Subject: Welding robot arm for cell builders

We supply builders of welding cells, who fit our arms into their own machines. We need a six-axis robot arm for gas-shielded wire welding, complete with wire spool, feeder and torch. We expect to take 800 a year. It is a middle-priced product: cell builders compare prices, but a stopped cell costs them more.

The arm must carry 10 kg at the tool face, with its centre up to 80 mm ahead of that face and 50 mm off its axis. Reach is 1,587 mm from the base axis to the wrist centre. It should turn at least 300° about its base and tilt the fitted torch at least 80° each way. The three large joints must reach 150°/s and the three wrist joints 220°/s. It must return to a taught point within ±0.1 mm.

It stands upright on a steel platform that the builder can weld to. The floor bolts are four M16 on a 300 mm square. Without wire, the whole arm may weigh 210 kg. The tool face follows ISO 9409-1-50-4-M6. The spool holds 15 kg of 1.2 mm wire and is 270 mm across. Our cabinet gives 5.06 kVA and holds 220 V servo drives; its cable must unplug at the arm.

There is dust and spatter, so the housings must reach IP40. Welding current must find no path through the arm. When power fails, every joint must hold and remember its position, and whatever keeps that memory must be renewable with the cabinet's cable plugged in.

If one of the three large joints runs away at full speed and load, it must be caught mechanically. The cell should be running again after a few small parts are changed.

---

## What the load asks of each joint

The reach is 135 mm from the base axis to the shoulder, 685 mm of upper arm, and a forearm 760 long and 100 above the elbow axis: 135 + 685 + √(760² + 100²) = 1,587 mm.

The payload weighs 98 N. At the wrist tilt its lever is √(197² + 50²) = 203 mm, so J5 holds 20 N m plus the wrist's own weight. J2 carries everything stretched out: about 620 N m, an estimate until the first arm is weighed.

| Joint | Must hold | Motor and reducer | Rated | Speed |
|---|---|---|---|---|
| J1 | nothing on a level floor | 1.8 kW, 95:1 | 430 N m | 190°/s |
| J2 | about 620 N m | 1.8 kW, 141:1 | 675 N m | 173°/s |
| J3 | about 220 N m | 1 kW, 126:1 | 245 N m | 223°/s |
| J4 | 20 N m plus wrist | 400 W, 83:1 | 39 N m | 250°/s |
| J5 | 20 N m plus wrist | 200 W, 67:1 | 25 N m | 270°/s |
| J6 | 98 N × 0.05 m = 5 N m | 100 W, 50:1 | 12 N m | 336°/s |

At J2 the motor sets the limit: 6 N m × 141 × 0.8 = 677 N m, against 784 for the reducer. At J3 to J5 the reducer does.

J1 to J3 have cycloidal reducers, and J4 to J6 strain-wave ones. A planetary gearhead with 3 arc minutes of play would move the wrist 1.4 mm at full reach.

## Where motors, wire and leads go

| Choice | Taken | Alternative | Why it loses |
|---|---|---|---|
| J1 motor | 69 mm beside the axis, harness through the middle | on the axis | twelve motor leads would wind round the outside through 330° |
| J3 motor | at the elbow | at the shoulder, with a push rod | the 3.6 kg motor costs J2 only 24 N m; a rod adds a link and limits J3's swing |
| Wire spool | on the turret | on the elbow | 15 kg × 9.81 × 0.685 m = 101 N m, and J2 has 55 to spare |
| J6 motor | in the tilt body | in the fork | the fork's root holds J5's motor; a second needs a longer fork and bevel gears |
| Torch conduit | outside the wrist | through it | it is 32 mm thick, and J4's shaft has a 19 mm bore; larger hollow reducers add weight and price at the arm's end |
| Runaway stops | buffers on steel that yields | buffers alone | J2's 20 cm³ block takes about 45 J of at least 420 |

The upper arm stands on one side and bows outward. Its inner face lies up to 113 mm from the middle plane, and the elbow's barrel, which folds past it, reaches 79 mm to that side.

## Catching a runaway

One piece of soft S235 yields at each large joint. It must withstand a slow overrun with the drive at its peak, and yield before its holders do.

- **J1:** a pin under the turret meets a blade 20 wide and 30 high. The drive's peak is 1,200 N m / 0.124 m = 9.7 kN. On a 44 mm lever this gives 9,700 × 44 / 1,974 mm³ = 216 MPa, right at the 215 that S235 is sure of in so thick a block; to be tested. The blade bends fully at about 14 kN. That is too weak for a full-speed blow: with J2's 92 kg m² as a guide, 190°/s brings 0.5 × 92 × 3.32² = 507 J, and while the drive pushes, (14 − 9.7) kN needs 118 mm to take it, on a blade 60 long. Blade and holders must be made stronger.
- **J2:** each buffer is backed by a cup of 24 mm outside and 19 inside. Its 169 mm² wall starts to fold at 225 × 169 = 38 kN. Drive and weight push with (1,960 + 620) / 0.119 = 22 kN. The cup has 38 mm of free wall and can fold by about two thirds of it, 25 mm. If the drive keeps pushing, that leaves (38 − 22) kN × 25 mm = 400 J for a blow of at least 420 − 45 = 375 J, provided that the later folds bear as much as the first; to be tested. A 1.7 mm wall would leave at most (27 − 22) kN × 38 mm = 190 J, and a cup of twice the length would run into the turret's drum. The thicker wall passes on a harder blow, estimated at 79 kN. The turret's iron, good for 250 MPa, then bears 79,000 / (16 × 25) = 198 under the stop's shear dowel and 79,000 / 339 = 233 under the rear cup, too near for an estimated blow: that foot must be wider. In the stop itself the dowel has only 15 mm and bears with 79,000 / (16 × 15) = 329, so the stop's C45 is bought quenched and tempered, good for 370. The stop's M12 screw keeps it from tipping with 79 × 48 / 54 = 70 kN, of the 82 that it can bear.
- **J3:** a tongue with a tapered neck carries a round, buffered head between two cradles in the elbow. What its neck withstands and absorbs must still be worked out.

## Links and their joints

Base and turret are ductile iron: they hardly load a drive, and they hold the stops of J1 and J2. Every cast link beyond J2 is A356. Iron weighs 2.6 times as much, and J2's spare 55 N m is only 8 kg at the elbow.

J2's nine M10 and three M8 screws carry torque by friction: 0.15 × (35 kN × 0.476 m + 22 kN × 0.177 m) = 3.1 kN m, against a peak of 1.96. Hardened washers protect the aluminium.

A full-speed blow on J2's stop, estimated at 79 kN, tips the base hardest: 79 × 0.119 = 9.4 kN m. It pulls on two floor bolts, 300 mm from the other pair: 9.4 / (2 × 0.3) = 16 kN each, or, with the arm over a corner, up to 9.4 / 0.424 = 22 kN on one, of the 91 that an M16 of class 8.8 bears. They enter a tapped 19 mm plate that is welded to the platform.

## Pieces at 800 a year

This volume repays foundry patterns, but hardly die-casting tools for links this large. Castings get mostly 1.5° of draft, cores for their hollows, and milled seats.

| Pieces | Material | Process |
|---|---|---|
| Base, turret | ductile iron | sand cast, milled |
| Upper arm, elbow, forearm, fork, tilt body | aluminium A356 | sand cast with cores, milled |
| J1 pinion | 16MnCr5 | turned, hobbed, case-hardened, bore ground |
| Cable tube, J4 shaft and hub, trunnion, tool flange | C45 | turned |
| J4 plate, wrist cap, torch holder and clamp | 6061-T6 | milled |
| Collar, pulleys | 6061-T6 | turned; grooves milled |
| Torch slide | 7075-T6 | milled |
| J1 stop; J2 cups; J3 stop | S235 | milled; turned; laser-cut |
| J2 stop; cup caps; J1 pin | C45; C45; 42CrMo4 | milled; turned; turned |
| Floor, connector and motor plates, battery lid, feeder and spool brackets | S235 | laser-cut, bent where needed |
| Stay and hoop | S355 | laser-cut and bent; wire bent; welded |
| Covers; shaft guard | ABS; PA6-GF30 | injection moulded |
| Lead guide, lead reel | PA12 | printed from powder |
| Torch and feeder insulators | phenolic | turned; routed |
| Guide tube | stainless 304 | sawn from drawn tube |
| Battery strap, pulley washers; nameplate | DC01; 5052-H32 | laser-cut, the strap bent |
| Battery board | FR4 | etched, parts placed |

Motors, reducers, bearings, seals, belts, buffers, connectors, feeder, valve, spool holder and torch are bought.

## Leads through six joints

The cabinet's cable plugs in at the back of the base. The harness loops there, rises through a 34 mm tube and climbs inside the upper arm. Each loop at J1 to J3 is clamped at both ends, so movement never pulls on a plug.

Four 5 mm leads go on through J4. Together they need 12.1 mm, and their way is 13.5 mm wide at its narrowest. J6's two leads wind in a flat spiral beside J5, so they bend and are not wrung.

Welding current and gas run outside. A phenolic disc insulates the torch. A phenolic plate and four bushes insulate the feeder. The spool, live through its wire, sits on a plastic spindle.

## Building and servicing it

Turret and J1 reducer go onto the base first, then the J1 motor, the J2 drive with its stops, and the upper arm. Elbow and wrist are built on the bench. The forearm joins them, and the leads are drawn in before the covers close. Spool, feeder and torch come last.

With the elbow's cover off, J4's belt comes off after one plug is pulled, the lead guide unscrewed and the motor slackened in its slots. The encoder battery comes out on its own lid under the connector. After a full-speed blow, the yielded piece and its buffer are renewed, at J2 the cap too, and the joint is zeroed with an 8 mm pin.

## Check against the brief

- **Payload 10 kg:** not shown yet; on the estimated weights J2 has only about 8% to spare, and J5 has 25 − 20 = 5 N m for the wrist itself. The parts must be weighed, and J2's motor or J5's reducer enlarged if they are too heavy.
- **Reach:** met, 1,587 mm.
- **Base turn 300°:** met, 330°.
- **Torch tilt 80°:** met, 115° one way. The controller holds it to 90° upward, to keep the torch off the stay.
- **Speeds:** met, 173°/s at the slowest large joint and 250°/s at the slowest wrist joint. J2, J3 and J4 pass their motors' rated 3,000 rpm there, so full torque is not continuous at top speed.
- **±0.1 mm:** to be tested. J1's gears have 0.2 mm of play: 0.2 / 51.75 / 31.54 × 1,587 = 0.19 mm at the wrist. That is too much for a return from the other side, so a program must come to each seam's start from the side from which it was taught. Along the seam the play remains; ISO 9283 rates repeatability for returns from one side only. Whether the buyer accepts that rule must be asked; if not, J1's gears need less play.
- **Mass 210 kg:** met, 182 kg with floor plate and welding gear.
- **Floor bolts, tool face, spool:** met: four M16 on a 300 mm square; four M6 on a 50 mm circle, with a 63 mm spigot; a 270 mm spool.
- **5.06 kVA, 220 V:** the voltage is met, and the cabinet's cable unplugs at the base. The motors' ratings add up to 5.3 kW, so the supply relies on their not all working fully at once; the hardest cycle's demand must be worked out, then tested.
- **IP40:** missed as drawn. The turret's 44 and 34 mm windows stand open round sleeves of 30 and 28 mm, and the cable tube leads from there to the connector's back. Both need grommets, which the model lacks; then to be tested.
- **No current through the arm:** met by the layout; insulation to be tested.
- **Holding and memory:** every motor has a brake and a battery-backed encoder; J2's brake must hold 620 / 141 = 4.4 N m, which its order must state; holding to be tested. The battery is renewed with the cable plugged in.
- **Runaway:** not met at J1, whose blade is too weak, nor at J2, where the cup's 7% to spare is too little for an estimate and the joints of J1 and J4 may not survive the blow; to be tested on the first arm, at each stop. The tightest case is J3 folding down with the upper arm upright: it is estimated to stop half a degree before the fork meets the turret, so J3's stop must yield less, or stand earlier with a shorter range. A blow at J2 also bends J4's joint harder than the drives do. 420 J at 173°/s means 92 kg m², so the arm is slowed at up to 79,000 × 0.119 / 92 = 102 rad/s², and the payload alone puts 10 × 102 × 1.64 × 0.69 = 1,150 N m on the joint. That is far more than the bearing of a 39 N m reducer is made for, and a reducer is no small part. The blow also tips J1's reducer with 79,000 × 0.119 = 9.4 kN m on its way to the base, several times what the main bearings of a 490 N m reducer are made for. A catch that absorbs more must be worked out, and it must be softer or the joints stronger; the model has none of these. Both joints' bearings and screws must be checked in the same tests.
- **Price:** not costed; quotes for 800 a year are needed.

The outside conduit takes only about half a turn of J4 and J6 together. With the arm tightly folded, J4 must stay within about 140°, or the stay meets the turret. Both limits go into the controller's settings before the first arm runs, since a torn conduit would lay the welding cable bare.

design.py (build123d, millimetres) builds the pieces and their assembly, and ends with product, the parts list, where each made piece names the folder of its shop programs. Its other words: bodies: what moves as one, the first standing still; joins: how the copies of a body hold; joints: a tree, each at 0 in the pose drawn; couples: gears, screws, belts and cables; cables: drawn only; order: each copy with the way it comes from, and how far; show: about six seconds of the product at work; stands: false if it is held, hung or bolted down; mounted: what a wall, door or bench holds; yearly: how many are made in a year; spec: the ratings, loads, sizes and flows of such a product; drives: what moves each axis; tools: tool points with their payload; unit: two parts of one bought reducer or screw. Part 1 of 5:

FILE: design.py
"""Six-axis welding robot arm, 10 kg payload, 1587 mm reach, with wire spool, feeder and torch."""
import functools
import math
from bisect import bisect
from collections import namedtuple
from itertools import accumulate

from build123d import *


CUT, KEEP = Mode.SUBTRACT, Mode.INTERSECT


# ---------------------------------------------------------------- work planes and hole patterns
def up(z, x=0, y=0):
    return Plane((x, y, z), (1, 0, 0), (0, 0, 1))


def down(z, x=0, y=0):
    return Plane((x, y, z), (1, 0, 0), (0, 0, -1))


def near(y, x=0, z=0):
    return Plane((x, y, z), (1, 0, 0), (0, -1, 0))


def far(y, x=0, z=0):
    return Plane((x, y, z), (1, 0, 0), (0, 1, 0))


def fore(x, y=0, z=0):
    return Plane((x, y, z), (0, 1, 0), (1, 0, 0))


def aft(x, y=0, z=0):
    return Plane((x, y, z), (0, -1, 0), (-1, 0, 0))


def within(place, plane):
    """A plane of the link, as the piece at that place sees it."""
    return Plane(place.inverse() * plane.location)


def spun(plane, angle):
    return Plane(plane.location * Rot(0, 0, angle))


def behind(plane):
    return Plane(plane.origin, plane.x_dir, -plane.z_dir)


def radial(angle, r, z, ahead=0):
    """A face along a spoke about Z, or so far ahead of it, looking the way that angles grow."""
    return Plane((*spoke(r, angle), z), (*spoke(1, angle), 0), (*spoke(1, angle + 90), 0)).offset(ahead)


def mirrored(points):
    return [(u, -v, *corner) for u, v, *corner in points]


def spoke(r, angle, at=(0, 0)):
    return at[0] + r * math.cos(math.radians(angle)), at[1] + r * math.sin(math.radians(angle))


def ring(r, count, start=0, at=(0, 0)):
    return [spoke(r, start + k * 360 / count, at) for k in range(count)]


def corners(w, h, at=(0, 0)):
    return [(at[0] + i * w / 2, at[1] + j * h / 2) for i, j in ((1, 1), (-1, 1), (-1, -1), (1, -1))]


# A set of screws. plane: the tapped face, looking toward the heads; grip: from there to under the heads.
# Those of the drives, links and stops are class 12.9, set with medium threadlocker.
Bolts = namedtuple("Bolts", "plane at m length grip")
# A set of dowels. plane: the face that they are pressed into, looking toward the other piece; deeper: how far past their middle.
Dowels = namedtuple("Dowels", "plane at d length deeper", defaults=[0])
SLOT_PLAY = 0.5  # a dowel that only clocks stands in a slot, with this play each way
Thread = namedtuple("Thread", "pitch drill clear head key sink")
METRIC = {3: Thread(0.5, 2.5, 3.4, 5.5, 2.5, 6.5), 4: Thread(0.7, 3.3, 4.5, 7, 3, 8), 5: Thread(0.8, 4.2, 5.5, 8.5, 4, 10),
          6: Thread(1, 5, 6.6, 10, 5, 11), 8: Thread(1.25, 6.8, 9, 13, 6, 15), 10: Thread(1.5, 8.5, 11, 16, 8, 18),
          12: Thread(1.75, 10.2, 13.5, 18, 10, 20), 16: Thread(2, 14, 18, 24, 14, 26)}
FLAT, MIDDLE = Plane.XY, ((0, 0),)
DRAFT, LEAD_IN, PLAY, TIGHT = 1.5, 0.5, 0.04, 0.02  # castings' draft; chamfer of seats; a pilot under its bore; a seat (N7) under its bearing
Bearing = namedtuple("Bearing", "bore outer width")
J1_BEARING, J4_BEARING, J5_BEARING, J1_SEAL_D = Bearing(50, 65, 7), Bearing(25, 37, 7), Bearing(55, 72, 9), 58  # 6810, 6805, 6811
PINION_BEARING, FLOAT = Bearing(35, 55, 10), 1  # 6907; one ring of each bearing is pressed and the other slides, with room to float
BEAD = 1.5
Washer = namedtuple("Washer", "outer bore t")
WASHERS = {5: Washer(10, 5.3, 1), 6: Washer(12, 6.4, 1.6), 8: Washer(16, 8.4, 1.6), 10: Washer(20, 10.5, 2), 12: Washer(24, 13, 2.5)}  # ISO 7089, 300 HV

GLAND_W, GLAND_H, HUB_RING, TUBE_RING_Z = 2.7, 1.55, 47, 9  # grooves that squeeze a 2 mm O-ring by 22%

# ---------------------------------------------------------------- axes
SHOULDER_X, SHOULDER_Z, UPPER_ARM, ELBOW_RISE, FOREARM, FLANGE_X = 135, 402, 685, 100, 760, 117
LEAN, DROOP, ROLL, TILT, TWIST = 48, 74.7, 3, 73, -75
J1_RANGE, J2_RANGE, J3_RANGE, J4_RANGE, J5_RANGE, J6_RANGE = (-165, 165), (-70, 95), (-85, 75), (-180, 180), (-115, 115), (-360, 360)
J2_OVERRUN, J3_OVERRUN = 1, 0.5  # degrees from the end of a range to its buffer
GAUGE, GAUGE_DEPTH = 8, 10  # each axis is at zero when a pin or key of this size enters both of its links

# ---------------------------------------------------------------- servomotors: face at z = 0, shaft along +z
Servo = namedtuple("Servo", "frame pilot pilot_h pcd m flange shaft reach key stator brake encoder")
MAIN_MOTOR = Servo(130, 110, 5, 145, 8, 12, 22, 55, 6, 86, 120, 152)
J3_MOTOR = Servo(80, 70, 3, 90, 6, 8, 19, 35, 6, 88, 122, 146)
J4_MOTOR = Servo(60, 50, 3, 70, 5, 7, 14, 30, 5, 70, 102, 124)
J5_MOTOR = Servo(60, 50, 3, 70, 4, 7, 14, 30, 5, 46, 74, 96)
J6_MOTOR = Servo(40, 30, 2.5, 46, 3, 5, 8, 25, 3, 52, 80, 102)
SHAFT_SHOULDER, J6_OUTLET = 5, -10

# ---------------------------------------------------------------- cycloidal reducers of J2 and J3: z = 0 on the seat, output toward +z
Cycloid = namedtuple("Cycloid", "flange body front back out height bore gear_to")
J2_GEAR = Cycloid(210, 176, 58, 12, 140, 63, 38, 85)
J3_GEAR = Cycloid(133, 113, 28, 27, 94, 35, 27, 110)

# ---------------------------------------------------------------- base: z = 0 under the foot
PLATE_T, FOOT, FOOT_T, PAD_T, BOLT_SQUARE, DOWEL_SQUARE = 19.05, 360, 18, 24, 300, 248
SPOT_D, SPOT_Z = 37, 20  # the floor bolts' spot faces
BASE_H, BELL_R, NECK_R, DECK_Z, CARRIER_Z = 148, 165, 110, 128, 145
BOX_X, BOX_W, BOX_H, HATCH_W, HATCH_H, HATCH_Z = -205, 194, 137, 150, 84, 68
# J1's stop is a blade of soft steel, free of its foot and held by its heel. A runaway bends it sideways, and it is then renewed.
STOP_X, STOP_L, STOP_W, STOP_H, STOP_Z = -158, 80, 20, 57, 135
STOP_HEEL_L, STOP_HEEL_W, STOP_ROOT_R = 20, 44, 10
STOP_FOOT_W, STOP_FOOT_H, STOP_SUNK, STOP_SLOT = 88, 16, 4, 6  # the foot's pocket takes the blow's shear
STOP_SLIT, STOP_SLIT_Z = 10, 22  # under the blade
STOP_SLIT_X = STOP_HEEL_L + (STOP_SLIT - STOP_L) / 2
J1_HUB_RING, DRAIN_ANGLE, DRAIN_R, DRAIN_D, DRAIN_Z, DRAIN_DEPTH = 80, 100, 33, 6, 136, 81  # J1's old grease leaves under the reducer
J1_DRAIN = Plane((*spoke(NECK_R + 0.5, DRAIN_ANGLE), DRAIN_Z), (0, 0, 1), (*spoke(1, DRAIN_ANGLE), 0))
PANEL_W, PANEL_H, PANEL_T, CONNECTOR_V = 180, 112, 4.76, 19
LID_W, LID_H, LID_V, LID_WINDOW_W, LID_WINDOW_H = 172, 40, -24.5, 147, 34  # the battery comes out on its lid, with the connector left shut
PACK_AT, PACK_L, PACK_W, PACK_H, STRAP_T, STRAP_W, STRAP_L, TAB_W, TAB_H = (-35, 0), 51, 29, 14.5, 0.91, 16, 75, 12, 11
BOARD_AT, BOARD_L, BOARD_W, BOARD_T, SPACER_H, BOARD_HOLES = (39, 0), 62, 30, 1.6, 8, [(-26, 0), (26, 0)]
TUBE_D, TUBE_BORE, TUBE_FLANGE, TUBE_TOP = 40, 34, 63, 241
LABEL_W, LABEL_H, LABEL_T = 74, 58, 0.91
HATCH = aft(BOX_X, 0, HATCH_Z)
PANEL_IN = fore(BOX_X, 0, HATCH_Z)
LID = aft(BOX_X - PANEL_T, 0, HATCH_Z + LID_V)
LID_IN = fore(BOX_X - PANEL_T, 0, HATCH_Z + LID_V)
LABEL = Plane((-157, -BOX_W / 2 + 74 * math.tan(math.radians(DRAFT)), 74), (1, 0, 0), (0, *spoke(-1, -DRAFT)))
FLOOR_BOLTS = Bolts(up(0), corners(BOLT_SQUARE, BOLT_SQUARE), 16, 40, SPOT_Z + 3)
J1_CARRIER_BOLTS = Bolts(down(CARRIER_Z), ring(53, 9), 10, 35, CARRIER_Z - DECK_Z)
TUBE_BOLTS = Bolts(down(DECK_Z), ring(26.5, 4, 45), 4, 10, 4)
J1_STOP_BOLTS = Bolts(up(STOP_Z, STOP_X), corners(44, 64), 10, 25, 10)
PANEL_BOLTS = Bolts(HATCH, corners(166, 92), 5, 12, PANEL_T)
CONNECTOR_BOLTS = Bolts(HATCH.offset(PANEL_T), corners(130, 35, (0, CONNECTOR_V)), 4, 8, 4)  # size 24B bulkhead housing
LID_BOLTS = Bolts(LID, ring(80, 2), 3, 8, PANEL_T)
STRAP_BOLTS = Bolts(LID_IN, ring(33, 2, 0, PACK_AT), 3, 5, STRAP_T)
BOARD_BOLTS = Bolts(LID_IN.offset(SPACER_H), [(BOARD_AT[0] + u, BOARD_AT[1] + v) for u, v in BOARD_HOLES], 3, 6, BOARD_T)
EARTH_BOLT = Bolts(PANEL_IN, [(-66, 26)], 4, 5, 1.2)
ROOF_Z = 119  # inside the box
BASE_EARTH_BOLT = EARTH_BOLT._replace(plane=down(ROOF_Z), at=[(-108, 48)], length=8)
LABEL_BOLTS = Bolts(LABEL, corners(LABEL_W - 10, LABEL_H - 10), 3, 5, LABEL_T)

# ---------------------------------------------------------------- turret, in the base's coordinates
RING_D, RING_Z, TURRET_Z, CASE_D, CASE_PCD, CARRIER_D, J1_TOP = 210, 165, 198, 176, 194, 140, 208
DRUM_R, DRUM_TOP, CHEEK_R, CHEEK_Y, NOSE_X, J1_GAUGE_X = 105, 294, 113, 30, 146, -128
GEAR_Z, GEAR_W, GEAR_ROOM, ROOM_Z, ROOM_H, GEAR_ROOM_D, PINION_HOLE = 210, 10, 224, 242, 38, 116, 44
J1_BEARING_FLOOR, J1_SEAL_DEPTH = GEAR_ROOM + J1_BEARING.width + FLOAT, 7.5
MODULE, PINION_TEETH, WHEEL_TEETH, BACKLASH = 1.5, 23, 69, 0.1
J1_MOTOR_ANGLE, J1_MOTOR_Z, PEDESTAL_Y = 135, 330, 120
J1_MOTOR_AT = spoke(MODULE * (PINION_TEETH + WHEEL_TEETH) / 2, J1_MOTOR_ANGLE)
PINION_FROM, PINION_SHOULDER, PINION_NECK, PINION_TEETH_AT, PINION_TO = 25, 89, 91, 107, 121  # from the motor's face
PINION_D, PINION_TIP_D = PINION_BEARING.bore - 0.2, MODULE * (PINION_TEETH + 2)
WINDOW_X, WINDOW_W, WINDOW_Y, FAR_WINDOW_X, FAR_WINDOW_W = 18, 44, -108, 52, 34
J2_SEAT, J2_MOTOR_Y, BUFFER_R, BUFFER_D, BUFFER_H = -12, 23, 126, 34, 40
J2_STOP_Y, J2_STOP_T, J2_STOP_IN, J2_STOP_OUT, J2_STOP_FROM, J2_STOP_TO = -28, 65, 108, 136, -98, -52
# Each of J2's buffers is backed all over by the cap of a thin cup of soft steel. A runaway folds the cup, and all three are then renewed.
CUSHION_R, CUSHION_W, CUSHION_H, CUSHION_T, CUSHION_LEAN = 119, 26, 34, 23, 8
CUP_D, CUP_BORE, CUP_L, CUP_FLOOR, CUP_PILOT, CUP_PILOT_H = 24, 19, 47, 4, 12, 3
CUP_CAP_T, CUP_CAP_SEAT, CUP_CAP_D, J2_STEP_T = 5, 5, CUP_BORE + 0.08, 27  # the arm's rib passes over the block's step
LUG_ANGLE = 90 - J2_RANGE[1] - J2_OVERRUN - J2_STOP_TO  # of the arm's two stop faces
# The cups lean along the arm's path: it touches a buffer's inner edge first, and lies square on it as the cup starts to fold.
FRONT_ANGLE, REAR_ANGLE = J2_STOP_TO - CUSHION_LEAN, 90 - J2_RANGE[0] + J2_OVERRUN + LUG_ANGLE + CUSHION_LEAN
CUSHION_AHEAD = CUSHION_T / math.cos(math.radians(CUSHION_LEAN)) + (CUSHION_R - CUSHION_W / 2) * math.tan(math.radians(CUSHION_LEAN))
CUP_SEAT, CUSHION_Z = CUP_L + CUP_CAP_T + CUSHION_T - CUSHION_AHEAD, J2_STOP_T - CUSHION_H / 2
J2_FACE = near(J2_SEAT, SHOULDER_X, SHOULDER_Z)
J2_MOTOR_FACE = far(J2_MOTOR_Y, SHOULDER_X, SHOULDER_Z)
J2_STOP_FACE = near(J2_STOP_Y, SHOULDER_X, SHOULDER_Z)
J1_MOTOR_FACE = up(J1_MOTOR_Z, *J1_MOTOR_AT)
WINDOW = near(WINDOW_Y, WINDOW_X, ROOM_Z + ROOM_H / 2)
J2_GAUGE_R = CHEEK_R + 6
EYE_AT = (SHOULDER_X, SHOULDER_Z + J2_GAUGE_R)
J1_CASE_BOLTS = Bolts(down(TURRET_Z), ring(CASE_PCD / 2, 16), 8, 45, TURRET_Z - RING_Z)
J1_MOTOR_BOLTS = Bolts(J1_MOTOR_FACE, ring(MAIN_MOTOR.pcd / 2, 4, 45), 8, 25, MAIN_MOTOR.flange)
J2_MOTOR_BOLTS = J1_MOTOR_BOLTS._replace(plane=J2_MOTOR_FACE)
J2_CASE_BOLTS = Bolts(J2_FACE, ring(CASE_PCD / 2, 12), 8, 30, 14)
PINION_BOLT = Bolts(up(MAIN_MOTOR.reach - PINION_FROM), MIDDLE, 6, 70, 59)  # on the pinion
PIN_FACE, PIN_D, PIN_SEAT, PIN_HEAD_D, PIN_HEAD_H = down(TURRET_Z, BUFFER_R), 26, 40, 28, 2
PIN_LEAD_IN = 1.5  # starts the sleeve
BUFFER_BOLT = Bolts(PIN_FACE.offset(-PIN_SEAT), MIDDLE, 10, 80, 64)
J2_STOP_R = (J2_STOP_IN + J2_STOP_OUT) / 2
J2_STOP_BOLT = Bolts(J2_STOP_FACE, [spoke(J2_STOP_R, -90)], 8, 70, J2_STOP_T - 10)
J2_STEP_BOLT = Bolts(J2_STOP_FACE, [spoke(J2_STOP_R, -70)], 12, 35, J2_STEP_T - 12)  # keeps the blow from tipping the block
J2_SHEAR_DOWEL = Dowels(J2_STOP_FACE, [spoke(J2_STOP_R, -82)], 16, 40, 5)  # takes the blow's shear
J2_STOP_DOWEL = Dowels(J2_STOP_FACE, [spoke(J2_STOP_R, -60)], 10, 24)  # clocks the block
FRONT_SEAT = radial(FRONT_ANGLE, CUSHION_R, CUSHION_Z, -CUP_SEAT)  # on the J2 stop
REAR_SEAT = Plane(J2_STOP_FACE.location * behind(radial(REAR_ANGLE, CUSHION_R, CUSHION_Z, CUP_SEAT)).location)  # on the turret's horn
CUP_BOLT = Bolts(up(-CUP_PILOT_H), MIDDLE, 5, 20, CUP_PILOT_H + CUP_FLOOR)  # its key passes the cap's thread
PAD_BOLT = Bolts(up(CUP_L + CUP_CAP_T), MIDDLE, 6, 16, 6)
SPOOL_BOLTS = Bolts(far(PEDESTAL_Y, J1_MOTOR_AT[0], 305), [(-32, 0), (0, 0), (32, 0)], 10, 20, 6.35)
# Two screws through the drum's roof each draw a clamp shut inside: on the arm's branch of the harness, and on that of J1 and J2
TURRET_TIES = [Bolts(spun(up(ROOM_Z + ROOM_H, x, y), angle), MIDDLE, 5, 20, 13) for x, y, angle in ((-20, -64, -75), (30, 66, -115))]
LIFTING_HOLE = Bolts(up(492, 40), MIDDLE, 10, 15, 0)
TURRET_PLUGS = [far(CHEEK_Y, SHOULDER_X, SHOULDER_Z - 80), far(120, 19, 217)]
PORT_DEPTHS = (31, 74)  # grease into J2 and J1, between the screws; it leaves through the arm and the base

# ---------------------------------------------------------------- upper arm: x from J2 to J3
HUB_Y, HUB_R, HUB_FLOOR, POCKET_R, SPIGOT = -72, 81, -92, 73, 3
TOP_HUB_Y, TOP_HUB_R, TOP_FLANGE_R, TOP_RIM, TOP_FLOOR, TOP_POCKET_R = -52, 60, 76, -110, -89, 53
ARM_ROWS = [(-83, -112, -76, -9, 9, 4), (-80, -114, -76, -22, 22, 4), (-72, -118, -76, -41, 41, 4), (-59, -124, -76, -59, 59, 4),
            (-41, -132, -76, -72, 72, 4), (-21, -140, -76, -80, 80, 3.8), (0, -149, -76, -83, 83, 3.6), (35, -164, -77, -82, 82, 3.4),
            (80, -181, -80, -79, 79, 3.2), (140, -196, -92, -74, 74, 3.2), (220, -205, -106, -68, 68, 3.2), (310, -205, -113, -63, 63, 3.2),
            (400, -194, -110, -58, 58, 3.2), (490, -174, -96, -55, 55, 3.2), (560, -151, -80, -52, 52, 3.2), (620, -124, -68, -50, 50, 3.2),
            (668, -104, -63, -48, 48, 3.2)]
ARM_ROOM = [(30, -150, -97, -40, 40, 3), (85, -170, -96, -56, 56, 3), (140, -185, -103, -62, 62, 3), (220, -194, -117, -57, 57, 3),
            (310, -194, -124, -52, 52, 3), (400, -183, -121, -47, 47, 3), (490, -163, -107, -44, 44, 3), (560, -140, -95, -36, 36, 3),
            (612, -122, -92, -25, 25, 3)]
MOUTH_X, MOUTH_W = 578, 64  # where the harness leaves the arm
CLIP_BOSSES = [near(-196, 110, -15), near(-166, 528, -10)]
ARM_TIES = [Bolts(near(y, x, z), MIDDLE, 5, 30, 24) for x, y, z in ((86, -159, -30), (572, -125, -20))]  # through the wall, to a clamp inside each mouth
BRANCH_D, BRANCH_BAND, BRANCH_REACH, CLINCH_H = 18, 21, 16, 6  # a branch of the harness in its sleeve, and its rubber-lined clamps
STANDOFF_H, CLIP_D, CLIP_T, CLIP_REACH, HARNESS_D = 10, 28, 1, 22, 22
CLIP_BOLTS = [Bolts(boss, MIDDLE, 6, 20, STANDOFF_H + 2 * CLIP_T) for boss in CLIP_BOSSES]
HARNESS_CLIP_BOLT = CLIP_BOLTS[0]._replace(plane=down(ROOF_Z, -118, CLIP_REACH))  # in the base: keeps J1's twist off the connector
# The hub screws stand on hardened washers and are tightened to 35 kN (M10), 22 kN (M8) and 50 kN (M12): 160 MPa on the casting.
J2_HUB_T, J3_HUB_T = HUB_Y - SPIGOT - HUB_FLOOR, TOP_HUB_Y - SPIGOT - TOP_FLOOR
J2_HUB_BOLTS = Bolts(near(HUB_Y - SPIGOT), [*ring(40.5, 3), *ring(59, 3, 18), *ring(59, 3, -18)], 10, 35, J2_HUB_T + WASHERS[10].t)
J2_HUB_SMALL_BOLTS = J2_HUB_BOLTS._replace(at=ring(59, 3), m=8, length=30, grip=J2_HUB_T + WASHERS[8].t)
J3_HUB_BOLTS = Bolts(near(TOP_HUB_Y - SPIGOT, UPPER_ARM), [*ring(38, 2, 70), *ring(38, 2, 110)], 12, 55, J3_HUB_T + WASHERS[12].t)
J2_HUB_DOWEL, J3_HUB_DOWEL = Dowels(J2_HUB_BOLTS.plane, [(-55, 0)], 10, 20), Dowels(J3_HUB_BOLTS.plane, [(-36, 0)], 10, 20)
HUB_SEATS, J3_DRAIN_DEPTH = [far(HUB_Y - SPIGOT), far(TOP_HUB_Y - SPIGOT, UPPER_ARM)], 22
ARM_PLUGS = [near(HUB_FLOOR), fore(UPPER_ARM + TOP_HUB_R + 1, TOP_HUB_Y - SPIGOT - J3_DRAIN_DEPTH)]  # grease out of J2 and J3
ARM_PORT_DEPTHS = (J2_HUB_T + 5, TOP_HUB_R + 7)
LUG_ROOT, LUG_FROM, LUG_TO = 91, 109, 137  # the rib whose ends cover J2's buffers
LUG_Y, LUG_T = J2_STOP_Y - J2_STOP_T + CUSHION_H + 3, CUSHION_H + 5
LUG_FACES = [Plane(near(J2_STOP_Y).location * end.location)
             for end in (behind(radial(-LUG_ANGLE, CUSHION_R, CUSHION_Z, CUSHION_T)), radial(LUG_ANGLE, CUSHION_R, CUSHION_Z, -CUSHION_T))]
LUG_RELIEF_D, LUG_RELIEF = 13, 7  # room for the screw's head when a buffer is fully squeezed
J2_GAUGE = far(LUG_Y, J2_GAUGE_R)
J3_GAUGE_R, J3_EYE_T, MARK_X = 77, 12, 28
# J3's stop is a tongue of soft steel on a boss of the arm, with a buffer round its head. A runaway bends its neck, and it is then renewed.
J3_STOP_T, J3_STOP_Y, J3_HEAD_D, J3_BUFFER_D, J3_BUFFER_H, J3_BUFFER_GAP = 15.88, -68.5, 47, 55, 14, 90
J3_NECK_FROM, J3_NECK_L, J3_NECK_ANGLE, J3_TANG_L, J3_TANG_PITCH = 20, 88, 14, 80, 25  # from the head's centre
J3_NECK_W, J3_ROOT_W, J3_TANG_W, J3_TAIL_W, J3_THROAT_R, J3_ROOT_R = 19, 34, 44, 32, 4, 12
J3_BOSS_FROM, J3_BOSS_TO, J3_BOSS_LOW, J3_BOSS_HIGH = 394, 517, -5, 49
J3_STOP_R, J3_STOP_ANGLE, CRADLE_ARC = 106, -17.5, 9.5  # the head's centre as it lies in the elbow's pad, and from there to the cradle's mouth
J3_HEEL_ANGLE = J3_STOP_ANGLE - 2 * J3_OVERRUN - J3_RANGE[1] + J3_RANGE[0]
CRADLES = [spoke(J3_STOP_R, angle) for angle in (J3_STOP_ANGLE, J3_HEEL_ANGLE)]
J3_STOP_FACE = spun(far(J3_STOP_Y, *spoke(J3_STOP_R, J3_STOP_ANGLE - J3_OVERRUN - J3_RANGE[1] - 90, (UPPER_ARM, 0))), 180)
J3_KNEE = spoke(J3_NECK_L, J3_NECK_ANGLE)
J3_STOP_DOWELS = Dowels(J3_STOP_FACE, [J3_KNEE, spoke(J3_TANG_L, 0, J3_KNEE)], 16, 45, 7.5)  # they take the blow
J3_STOP_BOLTS = Bolts(J3_STOP_FACE, [spoke(x, 0, J3_KNEE) for x in (J3_TANG_PITCH, J3_TANG_L - J3_TANG_PITCH)], 8, 25, 7)

# ---------------------------------------------------------------- elbow: origin on J3, x along the forearm
ELBOW_NEAR, ELBOW_FAR, BOSS_R, RELIEF_R, J3_SEAT = -50, 76, 83, 87, -20
J3_ROOM_D, J3_ROOM_Y = 107, 54
BACK_X, NOSE_END, LEDGE_Z, SCALLOP_R, TOP_PAD_Z = 22, 243, 81, 31.5, 203
BARREL_ROWS = [(BACK_X, -56, 96, -72, 72, 2.9), (70, -70, 97, -77, 77, 2.8), (130, -78, 96, -79, 79, 2.7), (190, -79, 92, -78, 78, 2.5),
               (222, -75, 80, -74, 74, 2.2), (NOSE_END, -71, 71, -71, 71, 2)]
J3_FACE, J3_MOTOR_FACE = near(J3_SEAT), far(ELBOW_FAR - 2)
BACK, NOSE = aft(BACK_X, 0, ELBOW_RISE), fore(NOSE_END, 0, ELBOW_RISE)
GLAND, SMALL_GLAND, GLAND_HOLE, SMALL_GLAND_M = near(-81, 100, 126), far(82, 170, 120), 32, 25
J3_LEADS = [(-3.5, 7), (4.5, 5)]  # place and size in the small gland
J4_PLATE_T, J4_PLATE_W, J4_PLATE_LOW, J4_PLATE_HIGH, J4_LOBE_R, J4_CENTRES, ELBOW_COVER_H = 10, 136, -17, 92, 30, 51.6, 58
J4_PILOT, J4_FLANGE_D, J4_SEAT, J4_OUT, COLLAR_D, COLLAR_BORE = 78, 110, 249, 276, 136, 128
SHAFT_D, SHAFT_BODY, SHAFT_BORE, SHAFT_FROM, SHAFT_STEP, SHAFT_TO = 25, 28.575, 19.05, -8, 226, 268
GUIDE_D, GUIDE_WALL, GUIDE_FROM, GUIDE_TO, GUIDE_SEAT = 15.875, 0.9, -15, 295, 16  # bonded in the hub, and borne by the lead guide
J4_OUT_D, SEAL_X, SEAL_D, J4_GAUGE_Z = 84, 277, 105, -66.5
LEAD_D, LEAD_WAY, LEAD_SPAN, LEAD_ANGLE, BRIDGE_FROM, BRIDGE_TO = 5, 13.5, 41, 18, 22.5, 31  # the wrist's leads cross J4's belt on a guide
BRIDGE_FOOT_R, BRIDGE_FOOT_ANGLE = 38, 172
SOCKET_W, SOCKET_L, SOCKET_H, PLUG_TOP, SOCKET_AT = 12, 26, 10, 24, spoke(LEAD_SPAN, LEAD_ANGLE)  # they unplug there, so that the belt comes off
GUARD_BORE, GUARD_WALL, GUARD_L, GUARD_SLOT = J4_BEARING.outer + 1, 2, SHAFT_STEP - 3 - BACK_X, 22  # a fixed tube keeps the leads off the J4 shaft
GUARD_MOUTH = GUARD_BORE + 4  # it widens by its core's draft
LEAD_GUIDE_AT = BACK.offset(J4_PLATE_T).location * Rot(0, 0, LEAD_ANGLE)
J3_CASE_BOLTS = Bolts(J3_FACE, ring(61.5, 16, 11.25), 5, 30, 20)
J3_MOTOR_BOLTS = Bolts(J3_MOTOR_FACE, ring(J3_MOTOR.pcd / 2, 4, 45), 6, 20, J3_MOTOR.flange)
J4_PLATE_BOLTS = Bolts(BACK, [(54, 26), (53, 54), (-53, 54), (-54, 26)], 5, 20, J4_PLATE_T)
J4_PLATE_DOWELS = Dowels(BACK, ring(54, 2, 0, (0, 40)), 6, 12)  # they centre the shaft's rear bearing
LEAD_GUIDE_BOLTS = Bolts(BACK.offset(J4_PLATE_T), ring(10, 2, BRIDGE_FOOT_ANGLE + 90, spoke(BRIDGE_FOOT_R, BRIDGE_FOOT_ANGLE)), 4, 40, BRIDGE_TO)
SOCKET_BOLTS = Bolts(BACK.offset(J4_PLATE_T), ring(17.5, 2, 90, SOCKET_AT), 3, 10, 3)
GUARD_EAR_R, GUARD_EARS = 28.5, (25, -18, 198)
GUARD_BOLTS = Bolts(fore(BACK_X, 0, ELBOW_RISE), [spoke(GUARD_EAR_R, angle) for angle in GUARD_EARS], 4, 12, 3)
J4_MOTOR_FACE, TAKE_UP = fore(BACK_X, 0, ELBOW_RISE + J4_CENTRES), 1.5  # a belt's motor slides so far either way
J4_MOTOR_BOLTS = Bolts(aft(BACK_X + J4_MOTOR.flange, 0, ELBOW_RISE + J4_CENTRES), ring(J4_MOTOR.pcd / 2, 4, 45), 5, 25, J4_MOTOR.flange + J4_PLATE_T + WASHERS[5].t)
ELBOW_COVER_BOLTS = Bolts(BACK.offset(J4_PLATE_T), [(61.5, 14), (36, 80.5), (-36, 80.5), (-61.5, 14)], 4, 20, 12)
J4_CASE_BOLTS = Bolts(NOSE, ring(50.5, 12, 15), 4, 25, 17)
GLAND_BOLTS = Bolts(GLAND, ring(27, 2), 4, 12, 5)
FEEDER_BRACKET_T = 4.76
FEEDER_BRACKET_BOLTS = Bolts(up(TOP_PAD_Z, 160), corners(60, 36), 6, 16, FEEDER_BRACKET_T)
KEY_PORT_X, KEY_PORT_END, CREST_Z = 231, J4_PILOT / 2, 186  # each port is drilled to that radius, inside the nose's bore
ELBOW_PLUGS = [near(-76, KEY_PORT_X, ELBOW_RISE), up(CREST_Z + 1, KEY_PORT_X)]  # a key reaches the wave generator's set screws here; J4 to J6 are greased for life
KEY_PORT_DEPTHS = [(plane.origin - Vector(KEY_PORT_X, 0, ELBOW_RISE)).length - KEY_PORT_END for plane in ELBOW_PLUGS]
J3_PLUG, J3_PORT_DEPTH = down(-BOSS_R, 0, 35), 34  # grease in on the motor's side

# ---------------------------------------------------------------- forearm: x along J4, from above J3
ROOT_X, ROOT_D, TUBE_END, END_D, ROOT_PILOT, END_PILOT = 297, 136, 548, 92, 60, 56
FOREARM_OUT = [(316, 68), (323, 66), (334, 56), (346, 48), (364, 44)]
FOREARM_WAIST = (522, 33)
FOREARM_ROOM = [(0, ROOT_X - 40), (26, ROOT_X - 40), (26, 306), (36, 320, 12), (35, 362, 60), (24, 520, 60), (24, TUBE_END + 40), (0, TUBE_END + 40)]
J4_HUB_BOLTS = Bolts(fore(J4_OUT), ring(37, 8, 22.5), 4, 25, 16)
ROOT_BOLTS = Bolts(fore(ROOT_X), ring(57, 6, 30), 5, 25, 16)
END_R, END_SPLAY, NOTCH_Z, NOTCH_L = 37, 13, 21, 20  # the end screws lean outward, so that a straight driver clears the forearm's root
END_BOLTS = [Bolts(Plane((TUBE_END, y, z), (0, 0, 1), (*spoke(1, 180 - math.copysign(END_SPLAY, y)), 0)), MIDDLE, 5, 20, 9) for y, z in ring(END_R, 4, 45)]
J4_DOWEL_FLOAT = 0.4  # end play of the pin that is shut in between reducer and hub
J4_HUB_DOWEL, ROOT_DOWEL, END_DOWEL = Dowels(fore(J4_OUT), [(0, 37)], 5, 12), Dowels(fore(ROOT_X), [(57, 0)], 5, 12), Dowels(aft(TUBE_END), [(0, END_R)], 5, 12)
J4_GAUGE = down(J4_GAUGE_Z, ROOT_X)
COLLAR_GAUGE = within(fore(NOSE_END).location, J4_GAUGE)

# ---------------------------------------------------------------- fork: origin at the wrist's centre
FORK_R, TAIL_R, TAIL_X, FORK_NEAR, FORK_FAR, GAP, GAP_X, RIM = 63, 55, -128, -56, 86, 38, -89, 11
NECK_X, NECK_BORE, GROMMET_HOLES = TUBE_END - FOREARM, 44, corners(7, 7)
NECK_BOLTS = [bolts._replace(plane=within(Pos(FOREARM), bolts.plane.offset(1)), grip=bolts.grip - 1) for bolts in END_BOLTS]
J5_GAUGE = Plane((0, GAP - 3, -57), (0, 1, 0), (0, 0, -1))
BELT_FLOOR, J5_CENTRES, J5_SEAT, J5_PILOT, J5_FLANGE_D, J5_OUT_D, J5_OUT_Y = 65, 130, 56, 72, 92, 58, 34
MOTOR_PLATE_T, COVER_H, COVER_WALL = 4.76, 22, 2.5
STAY_PAD_Z, STAY_T, STAY_W, STAY_X, STAY_Y, STAY_TOP, STAY_FOOT, HOOP_WIRE, HOOP_RISE, HOOP_LEG = 61, 4.76, 38, -112, 22, 209, 34, 5, 28, 40
HOOP_R = (STAY_W + HOOP_WIRE) / 2
COVER_SCREWS = [*[spoke(FORK_R - RIM / 2, a) for a in (-90, 0, 90)], *[spoke(TAIL_R - RIM / 2, a, (TAIL_X, 0)) for a in (90, 180, 270)]]
COVER_BOLTS = [Bolts(side, COVER_SCREWS, 4, 20, 12) for side in (near(FORK_NEAR), far(FORK_FAR))]
J5_CASE_BOLTS = Bolts(far(J5_SEAT), ring(41, 8, 22.5), 4, 16, 8)
MOTOR_PLATE_BOLTS = Bolts(far(BELT_FLOOR, -J5_CENTRES), corners(22, 76, (15, 0)), 4, 12, MOTOR_PLATE_T)
J5_MOTOR_BOLTS = Bolts(near(BELT_FLOOR, -J5_CENTRES), ring(J5_MOTOR.pcd / 2, 4, 45), 4, 12, J5_MOTOR.flange)
LOOP_Y, LOOP_R, LOOP_FROM = -64, 45, -105  # J6's leads take J5's swing in a flat spiral under the near cover: its plane and outer end
LEAD_LINE = near(FORK_NEAR).location * Rot(0, 0, LOOP_FROM + 90) * Pos(0, -LOOP_R)  # their straight run into it
LEAD_CLIP_D, LEAD_CLIP_REACH, LEAD_CLIP_X = 2 * LEAD_D, 11, -42
LEAD_CLIP_BOLT = Bolts(Plane(LEAD_LINE * Pos(LEAD_CLIP_X, -LEAD_CLIP_REACH) * Rot(0, 0, 180)), MIDDLE, 4, 10, 2 * CLIP_T)  # holds J6's leads
STAY_BOLTS = Bolts(up(STAY_PAD_Z, STAY_X, STAY_Y), [(-23.5, -28), (-23.5, 6)], 6, 20, STAY_T + WASHERS[6].t)

# ---------------------------------------------------------------- tilt body and tool: x along J6
TILT_R, TILT_W, TILT_END, CAP_H, CAP_END = 61, 72, 68, 104, 80
J6_D, J6_PILOT, J6_OUT, FLANGE_D, INSULATOR_END, HOLDER_END, HOLDER_D = 75, 54, 107, 70, 134, 148, 63
TRUNNION_D, TRUNNION_BORE, TRUNNION_SEAT, TRUNNION_SHOULDER, TRUNNION_L, KEY_HOLE = 59, 36, 1.5, 15, 18, 38  # it turns with the tilt body
TRUNNION_FACE = near(TRUNNION_SEAT - TILT_W / 2)
TRUNNION_BOLTS = Bolts(TRUNNION_FACE, ring(23, 4, 45), 4, 25, TRUNNION_L)
REEL_BOLTS = Bolts(TRUNNION_FACE.offset(TRUNNION_L), ring(23, 2), 3, 8, 2)
REEL_BORE, REEL_FROM, REEL_FLOOR, REEL_ROOF, REEL_D = 32, -6, 23, 36, 88  # the reel lines the trunnion and carries the spiral; heights from the trunnion's foot
REEL_R, REEL_EXIT, REEL_TIES = (TRUNNION_BORE + LEAD_D) / 2, 150, (135, 105)  # the leads are tied to its hub, and go in by its open half
FLANGE_PILOT = 24
FLUTE_D, FLUTES = 8, ring(34.3, 12)  # in the flange's rim
J6_GAUGE_R, J6_GAUGE_ANGLE, J6_EAR_R = 43, 50, 7  # the zero pin passes an ear of the flange and the reducer, into the cap
J6_GAUGE_AT = [spoke(J6_GAUGE_R, J6_GAUGE_ANGLE)]
TOOL_PILOT, TOOL_PCD, TOOL_SPIGOT, TOOL_SPIGOT_H, DOWEL_D = 31.5, 50, 63, 6, 6  # ISO 9409-1-50-4-M6: 31.5 H7, 63 h8, 6 H7
DOWEL_AT, HOLDER_DOWEL_AT, CAP_DOWELS, CAP_DOWEL_D = [(0, TOOL_PCD / 2)], [spoke(24, 282)], ring(44, 2, 90), 4
# The earthed and the live dowel stand in blind holes, on opposite sides of the insulator
TOOL_DOWELS = [Dowels(aft(FLANGE_X), DOWEL_AT, DOWEL_D, 12), Dowels(fore(INSULATOR_END), HOLDER_DOWEL_AT, DOWEL_D, 12)]
J5_OUT_DOWEL = Dowels(far(J5_OUT_Y), [(0, -22)], 5, 12, 2.5)  # low enough to pass between the fork's cheeks with the tilt body
FLANGE_DOWEL = Dowels(fore(J6_OUT), [(0, -21)], 3, 8)
J5_OUT_BOLTS = Bolts(near(J5_OUT_Y), ring(13.5, 6), 5, 16, 6)
CAP_BOLTS = Bolts(fore(TILT_END), corners(46, 86), 4, 16, 7)
J6_MOTOR_BOLTS = Bolts(aft(TILT_END), ring(J6_MOTOR.pcd / 2, 4, 45), 3, 10, J6_MOTOR.flange)
J6_RING, J6_WEB = 56, 2
J6_GEAR_BOLT = Bolts(up(J6_MOTOR.reach), MIDDLE, 3, 8, J6_WEB)  # holds the wave generator on the shaft's end
J6_CASE_BOLTS = Bolts(fore(CAP_END), ring(33.5, 10), 3, 20, 13)
FLANGE_BOLTS = Bolts(fore(J6_OUT), ring(21, 8, 22.5), 3, 12, 6)
WASHER_SEAT, WASHER_SEAT_D = 7, 13  # in the insulator
TOOL_BOLTS = Bolts(fore(FLANGE_X), ring(TOOL_PCD / 2, 4, 45), 6, 16, WASHER_SEAT + WASHERS[6].t)  # sunk in the insulator: no metal joins torch and arm
HOLDER_BOLTS = Bolts(fore(INSULATOR_END), [spoke(24, a) for a in (0, 180, 258)], 5, 16, 6)

# ---------------------------------------------------------------- belts: HTD 5M, 9 wide; heights from the motor's face
BELT_PITCH, BELT_W, BELT_T, BELT_AT = 5, 9, 1.7, 20.5
GROOVE_R, GROOVE_DEPTH, GROOVE_FLARE, TIP_R = 1.6, 2.16, 7, 0.48
MOTOR_TEETH, J4_TEETH, J5_TEETH, PULLEY_FLANGE, PULLEY_TEETH, PULLEY_END, WASHER_T, WASHER_D = 18, 30, 24, 18, 19.5, 30.5, 1.52, 33
J4_PULLEY_FROM, J4_PULLEY_HUB, SET_SCREW_AT, FLAT_DEPTH = 10.5, 40, 15.5, 0.7
SHAFT_FLATS = (BACK_X - SET_SCREW_AT - SHAFT_FROM, KEY_PORT_X - SHAFT_FROM)
PULLEY_BOLT = Bolts(up(J5_MOTOR.reach), MIDDLE, 5, 12, PULLEY_END + WASHER_T - J5_MOTOR.reach)

# ---------------------------------------------------------------- welding gear
TORCH_SLANT, TAIL_Z, TAIL_W, CHANNEL = 9, 49, 16, 2
SLIDE_FROM, SLIDE_TO, SLIDE_W, SLIDE_T = -14, 96, 30, 9.5
CLAMP_L, CLAMP_H, CLAMP_BORE, TORCH_Z, SLIT, PINCH_Z = 24, 47, 22, 31.5, 2, 49.5
CLAMP_X = SLIDE_TO - CLAMP_L / 2
SLANT = Pos((INSULATOR_END + HOLDER_END) / 2, 0, TAIL_Z) * Rot(0, TORCH_SLANT, 0)
SLIDE_BOLT = Bolts(up(CHANNEL), MIDDLE, 8, 20, SLIDE_T - CHANNEL)
CLAMP_BOLTS = Bolts(down(SLIDE_T, CLAMP_X), corners(13, 19), 4, 12, 5)
PINCH_BOLT = Bolts(far(-SLIT / 2, CLAMP_X, PINCH_Z), MIDDLE, 6, 30, SLIDE_W / 2 + SLIT / 2)
TAIL_FACE = within(fore(INSULATOR_END).location, Plane(SLANT * SLIDE_BOLT.plane.location))
CLAMP_AT = fore(SLIDE_TO - CLAMP_L, 0, TORCH_Z).location
FEEDER_X, FEEDER_Z, FEEDER_BACK, WIRE_Y, WIRE_Z, VALVE_Y, VALVE_Z = 186, 308, 50, 30, 323, -54, 225
BRACKET_FROM, BRACKET_TO, BRACKET_NEAR, BRACKET_TOP, BRACKET_R = 118, 226, -66, 330, 5.5
BARRIER_T, BARRIER_W, BARRIER_H, BUSH_D, BUSH_HOLE, BUSH_FLANGE = 6.35, 112, 80, 9, 9.3, 3  # the feeder is live: a plate and four bushes insulate it from the arm

BRACKET_BACK = FEEDER_BACK + BARRIER_T + FEEDER_BRACKET_T
FEEDER_BOLTS = Bolts(far(FEEDER_BACK, FEEDER_X, FEEDER_Z - 16), corners(56, 44), 6, 25, BRACKET_BACK - FEEDER_BACK + BUSH_FLANGE + WASHERS[6].t)
VALVE_BOLTS = Bolts(down(TOP_PAD_Z + FEEDER_BRACKET_T, 205, VALVE_Y), ring(9, 2), 4, 10, FEEDER_BRACKET_T)
VALVE_H = VALVE_Z - TOP_PAD_Z - FEEDER_BRACKET_T
FEEDER_AT, FEEDER_BRACKET_AT = Pos(FEEDER_X, FEEDER_BACK, FEEDER_Z), Pos(BRACKET_FROM, BRACKET_BACK, TOP_PAD_Z)
FEEDER_KNOB, BRUSHES = fore(60, WIRE_Y - FEEDER_BACK, 69), ring(27, 2)  # on the feeder
FEEDER_WIRE, OUTLET_THREAD = fore(0, WIRE_Y - FEEDER_BACK, WIRE_Z - FEEDER_Z), (22, 1.5, 66, 76)
SPOOL_T, SPOOL_BEND, SPOOL_AT, SPOOL_TOP, SPOOL_SHELF, SPOOL_D = SPOOL_BOLTS.grip, 8, (-84, 493), 664, 80, 270
SPOOL_FROM, SPOOL_W, WIRE_SLOT, WIRE_SLOT_ANGLE = 8, 103, 64, -135  # the wire's way out of the cover is square
SPOOL_MIDDLE = SPOOL_FROM + SPOOL_W / 2
LINER_AT = (-187, PEDESTAL_Y + SPOOL_T + SPOOL_MIDDLE)  # over the middle of the winding
SPOOL_OUTLINE = [(-98, 285), (0, 285), (0, 458), (-110, 629), (-142, 635), (-142, SPOOL_TOP + 1), (-226, SPOOL_TOP + 1), (-226, 596), (-98, 397)]
SPOOL_FACE = far(PEDESTAL_Y + SPOOL_T, *SPOOL_AT)
SPOOL_END, SPOOL_NUT_H, SPOOL_THREAD = SPOOL_FROM + SPOOL_W, 11, 40
SPOOL_BRACKET_AT = Pos(0, PEDESTAL_Y, SPOOL_TOP)
SPINDLE_BOLT = Bolts(near(PEDESTAL_Y + SPOOL_T, *SPOOL_AT), MIDDLE, 10, 30, SPOOL_T)
SPINDLE_STUDS = SPINDLE_BOLT._replace(at=ring(28, 3, 75), m=6, length=22)
SPINDLE_FOOT = within(SPOOL_FACE.location, SPINDLE_BOLT.plane)
LINER_BOLTS = Bolts(down(SPOOL_TOP, *LINER_AT), ring(17, 2), 5, 20, SPOOL_T)


# ================================================================ features
def rod(plane, d, start, end, at=MIDDLE, mode=Mode.ADD):
    """Cylinders square to a plane, between two heights."""
    with BuildSketch(plane.offset(min(start, end))) as s:
        with Locations(*at):
            Circle(d / 2)
    extrude(s.sketch, abs(end - start), dir=plane.z_dir, mode=mode)


def slab(plane, sketch, start, end, mode=Mode.ADD):
    extrude(plane.offset(min(start, end)) * sketch, abs(end - start), dir=plane.z_dir, mode=mode)


def turned(plane, profile, at=MIDDLE, mode=Mode.ADD):
    """A profile of (radius, height) or (radius, height, corner radius), revolved about the plane's normal."""
    solid = Solid.revolve((Plane.XZ * outline(profile)).face(), 360, Axis.Z)
    add([plane.location * Pos(u, v) * solid for u, v in at], mode=mode)


def outline(points):
    """A polygon; a third number rounds that corner."""
    with BuildSketch() as s:
        flat = [p[:2] for p in points]
        turn = sum(a[0] * b[1] - a[1] * b[0] for a, b in zip(flat, flat[1:] + flat[:1]))
        Polygon(*(flat if turn > 0 else flat[::-1]), align=None)
        for p in points:
            if len(p) > 2:
                fillet(s.vertices().sort_by_distance((*p[:2], 0))[0], p[2])
    return s.sketch


def oblong(w, h, r=0, at=(0, 0)):
    return outline([(*p, r) if r else p for p in corners(w, h, at)])


def stadium(r0, r1, x1):
    """Two circles, at 0 and x1, and their tangents."""
    way, slope = math.copysign(1, x1), (r0 - r1) / x1
    rise = math.sqrt(1 - slope ** 2)
    with BuildSketch() as s:
        with BuildLine():
            a = ThreePointArc((r0 * slope, r0 * rise), (-way * r0, 0), (r0 * slope, -r0 * rise))
            b = ThreePointArc((x1 + r1 * slope, -r1 * rise), (x1 + way * r1, 0), (x1 + r1 * slope, r1 * rise))
            Line(a @ 1, b @ 0)
            Line(b @ 1, a @ 0)
        make_face()
    return s.sketch


def drafted(plane, sketch, height, edge=0, angle=DRAFT):
    """An outline drawn up from the parting, with draft, and its far edge rounded."""
    with BuildPart() as p:
        extrude(sketch, height, dir=(0, 0, 1))
        draft(p.faces().sort_by(Axis.Z)[1:-1], Plane.XY, angle)
        if edge:
            fillet(p.faces().sort_by(Axis.Z)[-1].edges(), edge)
    return plane.location * p.part


def blend(r, where=lambda middle: True):
    """The cast fillet between the last feature and what it grows from."""
    fillet([edge for edge in edges(Select.NEW) if where(edge.center())], r)


def boss(plane, d, depth):
    """A cast boss under a face."""
    turned(plane, [(0, 0), (d / 2, 0), (d / 2 + depth * 0.1, -depth), (0, -depth)])


def run_out(plane, d):
    """A circle beside the parting at z = 0, run out to it so that the pattern draws."""
    rise = abs(plane.origin.Z)
    with BuildSketch() as s:
        Circle(d / 2)
        add(outline([(-d / 2, 0), (d / 2, 0), (d / 2 + 1, rise), (-d / 2 - 1, rise)]))
    return s.sketch


def run_out_boss(plane, d, depth):
    slab(plane, run_out(plane, d), -depth, 0)


def seat(plane, d, depth):
    """A bored seat with its lead-in."""
    turned(plane, [(0, 0), (d / 2 + LEAD_IN, 0), (d / 2, -LEAD_IN), (d / 2, -depth), (0, -depth)], mode=CUT)


def thread_depths(bolts):
    """How deep the tap and the drill go."""
    tap = bolts.length - bolts.grip + 2 * METRIC[bolts.m].pitch
    return tap, tap + 2 * METRIC[bolts.m].pitch


def tapped(bolts, plane=None, through=0):
    plane, (tap, drill), r = plane or bolts.plane, thread_depths(bolts), METRIC[bolts.m].drill / 2
    if through:
        rod(plane, bolts.m, -through, 0, bolts.at, CUT)
    else:
        turned(plane, [(0, 0), (bolts.m / 2, 0), (bolts.m / 2, -tap), (r, -tap), (r, -drill), (0, -drill - r * math.tan(math.radians(20)))], bolts.at, CUT)


def cleared(bolts, plane=None, sunk=0):
    """Clearance holes through the grip, and counterbores above it."""
    plane, size = plane or bolts.plane, METRIC[bolts.m]
    rod(plane, size.clear, 0, bolts.grip, bolts.at, CUT)
    if sunk:
        rod(plane, size.sink, bolts.grip, bolts.grip + sunk, bolts.at, CUT)


def reamer_drill(d):
    """Stock drills go in tenths to 13, and then in halves."""
    return round(d - 0.2, 1) if d < 13 else round(d) - 0.5


def reamed(plane, at, d, depth, chip_room=0.6):
    rod(plane, d, -depth, 0, at, CUT)
    if chip_room:
        rod(plane, reamer_drill(d), -depth - chip_room, 0, at, CUT)


def tight(dowels, plane=None):
    """Face, places, size and depth of the holes that dowels are pressed into."""
    return plane or dowels.plane, dowels.at, dowels.d - TIGHT, dowels.length / 2 + dowels.deeper


def easy(dowels, plane=None, spare=1):
    """The same of the H7 holes that slide over them."""
    return behind(plane or dowels.plane), mirrored(dowels.at), dowels.d, dowels.length / 2 + spare


def dowel_slot(at, d):
    """For the last dowel of a set: it points at the first of a pair, or at the pilot in the middle."""
    first, last = map(Vector, [(0, 0), *at][-2:])
    return Plane(last, first - last, (0, 0, 1)).location * Pos(-SLOT_PLAY) * stadium(d / 2, d / 2, 2 * SLOT_PLAY)


def slotted(plane, at, d, depth):
    if at[:-1]:
        reamed(plane, at[:-1], d, depth)
    slab(plane, dowel_slot(at, d), -depth, 0, CUT)


def gauge_slot():
    """For the zero key, across a joint's gap."""
    return Pos(-13) * stadium(GAUGE / 2, GAUGE / 2, 26)


def plug_hole(plane, depth):
    """M10 x 1, for a grease plug."""
    rod(plane, 10, -11, 0, mode=CUT)
    rod(plane, 9, -depth, 0, mode=CUT)


def o_ring_groove(d, z):
    turned(FLAT, corners(2 * GLAND_H, GLAND_W, (d / 2, z)), mode=CUT)


def face_groove(plane, bore=HUB_RING):
    turned(plane, corners(GLAND_W, 2 * GLAND_H, (bore / 2 + 1, 0)), mode=CUT)


def keyway(motor, start, end):
    """DIN 6885, D10 for a key of h9."""
    slab(FLAT, oblong(key_top(motor) + 0.3, motor.key, at=(key_top(motor) / 2 + 0.15, 0)), start, end, CUT)


def key_top(motor):
    return motor.shaft / 2 + 0.4 * motor.key  # DIN 6885


def gear_outline(teeth):
    """Involute spur teeth, 20 degrees, the first on +x."""
    pitch = MODULE * teeth / 2
    base, root, tip = pitch * math.cos(math.radians(20)), pitch - 1.25 * MODULE, pitch + MODULE
    unwound = lambda r: math.tan(math.acos(min(base / r, 1))) - math.acos(min(base / r, 1))
    half = lambda r: math.degrees((math.pi * MODULE / 2 - BACKLASH) / (2 * pitch) + unwound(pitch) - unwound(r))
    radii = [max(base, root) + (tip - max(base, root)) * k / 4 for k in range(5)]
    with BuildSketch() as s:
        with BuildLine():
            for a in (k * 360 / teeth for k in range(teeth)):
                for side in (-1, 1):
                    Spline(*[spoke(r, a + side * half(r)) for r in radii])
                    if base > root:
                        Line(spoke(root, a + side * half(root)), spoke(base, a + side * half(base)))
                ThreePointArc(spoke(tip, a - half(tip)), spoke(tip, a), spoke(tip, a + half(tip)))
                ThreePointArc(spoke(root, a + half(root)), spoke(root, a + 180 / teeth), spoke(root, a + 360 / teeth - half(root)))
        make_face()
    return s.sketch


def hexagon(across):
    return outline(ring(across / math.sqrt(3), 6))


def section(x, y0, y1, z0, z1, n, slope):
    """The outline of a link across X. n: 2 an ellipse, 3 full. Both halves lean in from z = 0 by the draft."""
    y, half, halves = (y0 + y1) / 2, (y1 - y0) / 2, []
    for high in (z1, z0):
        lean = slope * abs(high)
        turns = [k * math.pi / 400 for k in range(401)]
        rise = [abs(math.sin(t)) ** (2 / n) if 0 < k < 400 else 0 for k, t in enumerate(turns)]
        fine = [Vector(x, y + (half - lean * r) * math.copysign(abs(math.cos(t)) ** (2 / n), math.cos(t)), high * r) for t, r in zip(turns, rise)]
        run = [0, *accumulate((b - a).length for a, b in zip(fine, fine[1:]))]
        spots = [(bisect(run, s := run[-1] * k / 12) - 1, s) for k in range(1, 12)]
        points = [fine[0], *(fine[i] + (fine[i + 1] - fine[i]) * ((s - run[i]) / (run[i + 1] - run[i])) for i, s in spots), fine[-1]]
        ways = [Vector(0, -lean, way * high).normalized() * (run[-1] / 12) for way in (1, -1)]
        halves.append(Edge.make_spline(points, ways, parameters=list(range(13)), scale=False))
    return Wire(halves)


def lofted(rows, count=24, at=Plane.XY):
    """A smooth solid along X through rows (x, y0, y1, z0, z1, n), laid out at even steps without overshoot."""
    steps = [math.hypot(b[0] - a[0], max(abs(v - u) for u, v in zip(a[1:5], b[1:5]))) for a, b in zip(rows, rows[1:])]
    rates = [[(v - u) / h for u, v in zip(a, b)] for a, b, h in zip(rows, rows[1:], steps)]
    slopes = [rates[0], *([2 * p * q / (p + q) if p * q > 0 else 0 for p, q in zip(a, b)] for a, b in zip(rates, rates[1:])), rates[-1]]
    wires = []
    for i in range(count):
        s, k = i * sum(steps) / (count - 1), 0
        while k < len(steps) - 1 and s > steps[k]:
            s, k = s - steps[k], k + 1
        t, h = s / steps[k], steps[k]
        row = [(1 + 2 * t) * (1 - t) ** 2 * a + t * (1 - t) ** 2 * h * p + t * t * (3 - 2 * t) * b + t * t * (t - 1) * h * q
               for a, b, p, q in zip(rows[k], rows[k + 1], slopes[k], slopes[k + 1])]
        wires.append(at * section(*row, math.tan(math.radians(DRAFT))))
    return Solid.make_loft(wires)


def angle_section(foot, leg, t, r):
    """Sheet bent once: the outer corner at the origin, the foot along u and the leg along v, either way."""
    a, b = math.copysign(t, foot), math.copysign(t, leg)
    return outline([(0, 0, r + t), (foot, 0), (foot, b), (a, b, r), (a, leg), (0, leg)])


# ================================================================ castings
@functools.cache
def base_skin():
    with BuildSketch() as foot:
        Rectangle(FOOT, FOOT)
        with PolarLocations(FOOT / 2 + 500, 4):
            Circle(513, mode=CUT)
        fillet(foot.vertices().group_by(lambda v: round(abs(v.X) + abs(v.Y)))[-1], 34)
    with BuildSketch(Plane.XZ) as bell:
        with BuildLine():
            flare = Spline((BELL_R, FOOT_T - 1), (150, 27), (127, 56), (NECK_R + 1, 112), tangents=[(-1, 0.3), (-0.028, 1)])
            Polyline(flare @ 1, (NECK_R, BASE_H), (0, BASE_H), (0, 0), (BELL_R, 0), flare @ 0)
        make_face()
        fillet(bell.vertices().sort_by_distance((NECK_R, BASE_H, 0))[0], 6)
    with BuildPart() as p:
        revolve(bell.sketch, Axis.Z)
        box = [(-BOX_W / 2, 0), (BOX_W / 2, 0), *[(side * (BOX_W / 2 - BOX_H * math.tan(math.radians(DRAFT))), BOX_H, 20) for side in (1, -1)]]
        slab(fore(0), outline(box), BOX_X, 0)
        blend(4, lambda middle: middle.Z > 1)
        add(drafted(FLAT, foot.sketch, FOOT_T))
        pad = drafted(FLAT, outline([(178, 178, 32), (122, 178, 6), (112, 112, 12), (178, 122, 6)]), PAD_T, 2)
        add([Rot(0, 0, 90 * k) * pad for k in range(4)])
        add(drafted(up(BOX_H - 1, STOP_X), oblong(STOP_L + 8, STOP_FOOT_W + 24, 12), STOP_Z + STOP_SUNK - BOX_H + 1))
    return p.part


@functools.cache
def base_room():
    with BuildPart() as p:
        turned(FLAT, [(0, -4), (138, -4), (137, 22, 10), (115, 54, 60), (101, 96, 80), (98, DECK_Z - 2, 10), (0, DECK_Z - 2)])
        slab(fore(0), oblong(BOX_W - 26, 108, 14, (0, ROOF_Z - 54)), BOX_X + 16, 0)
        fillet(p.faces().sort_by(Axis.X)[0].edges(), 5)
        slab(HATCH, oblong(HATCH_W, HATCH_H, 8), -20, 4)
    return p.part


def stop_foot(play=0):
    return oblong(STOP_L - play, STOP_FOOT_W - play, 10)
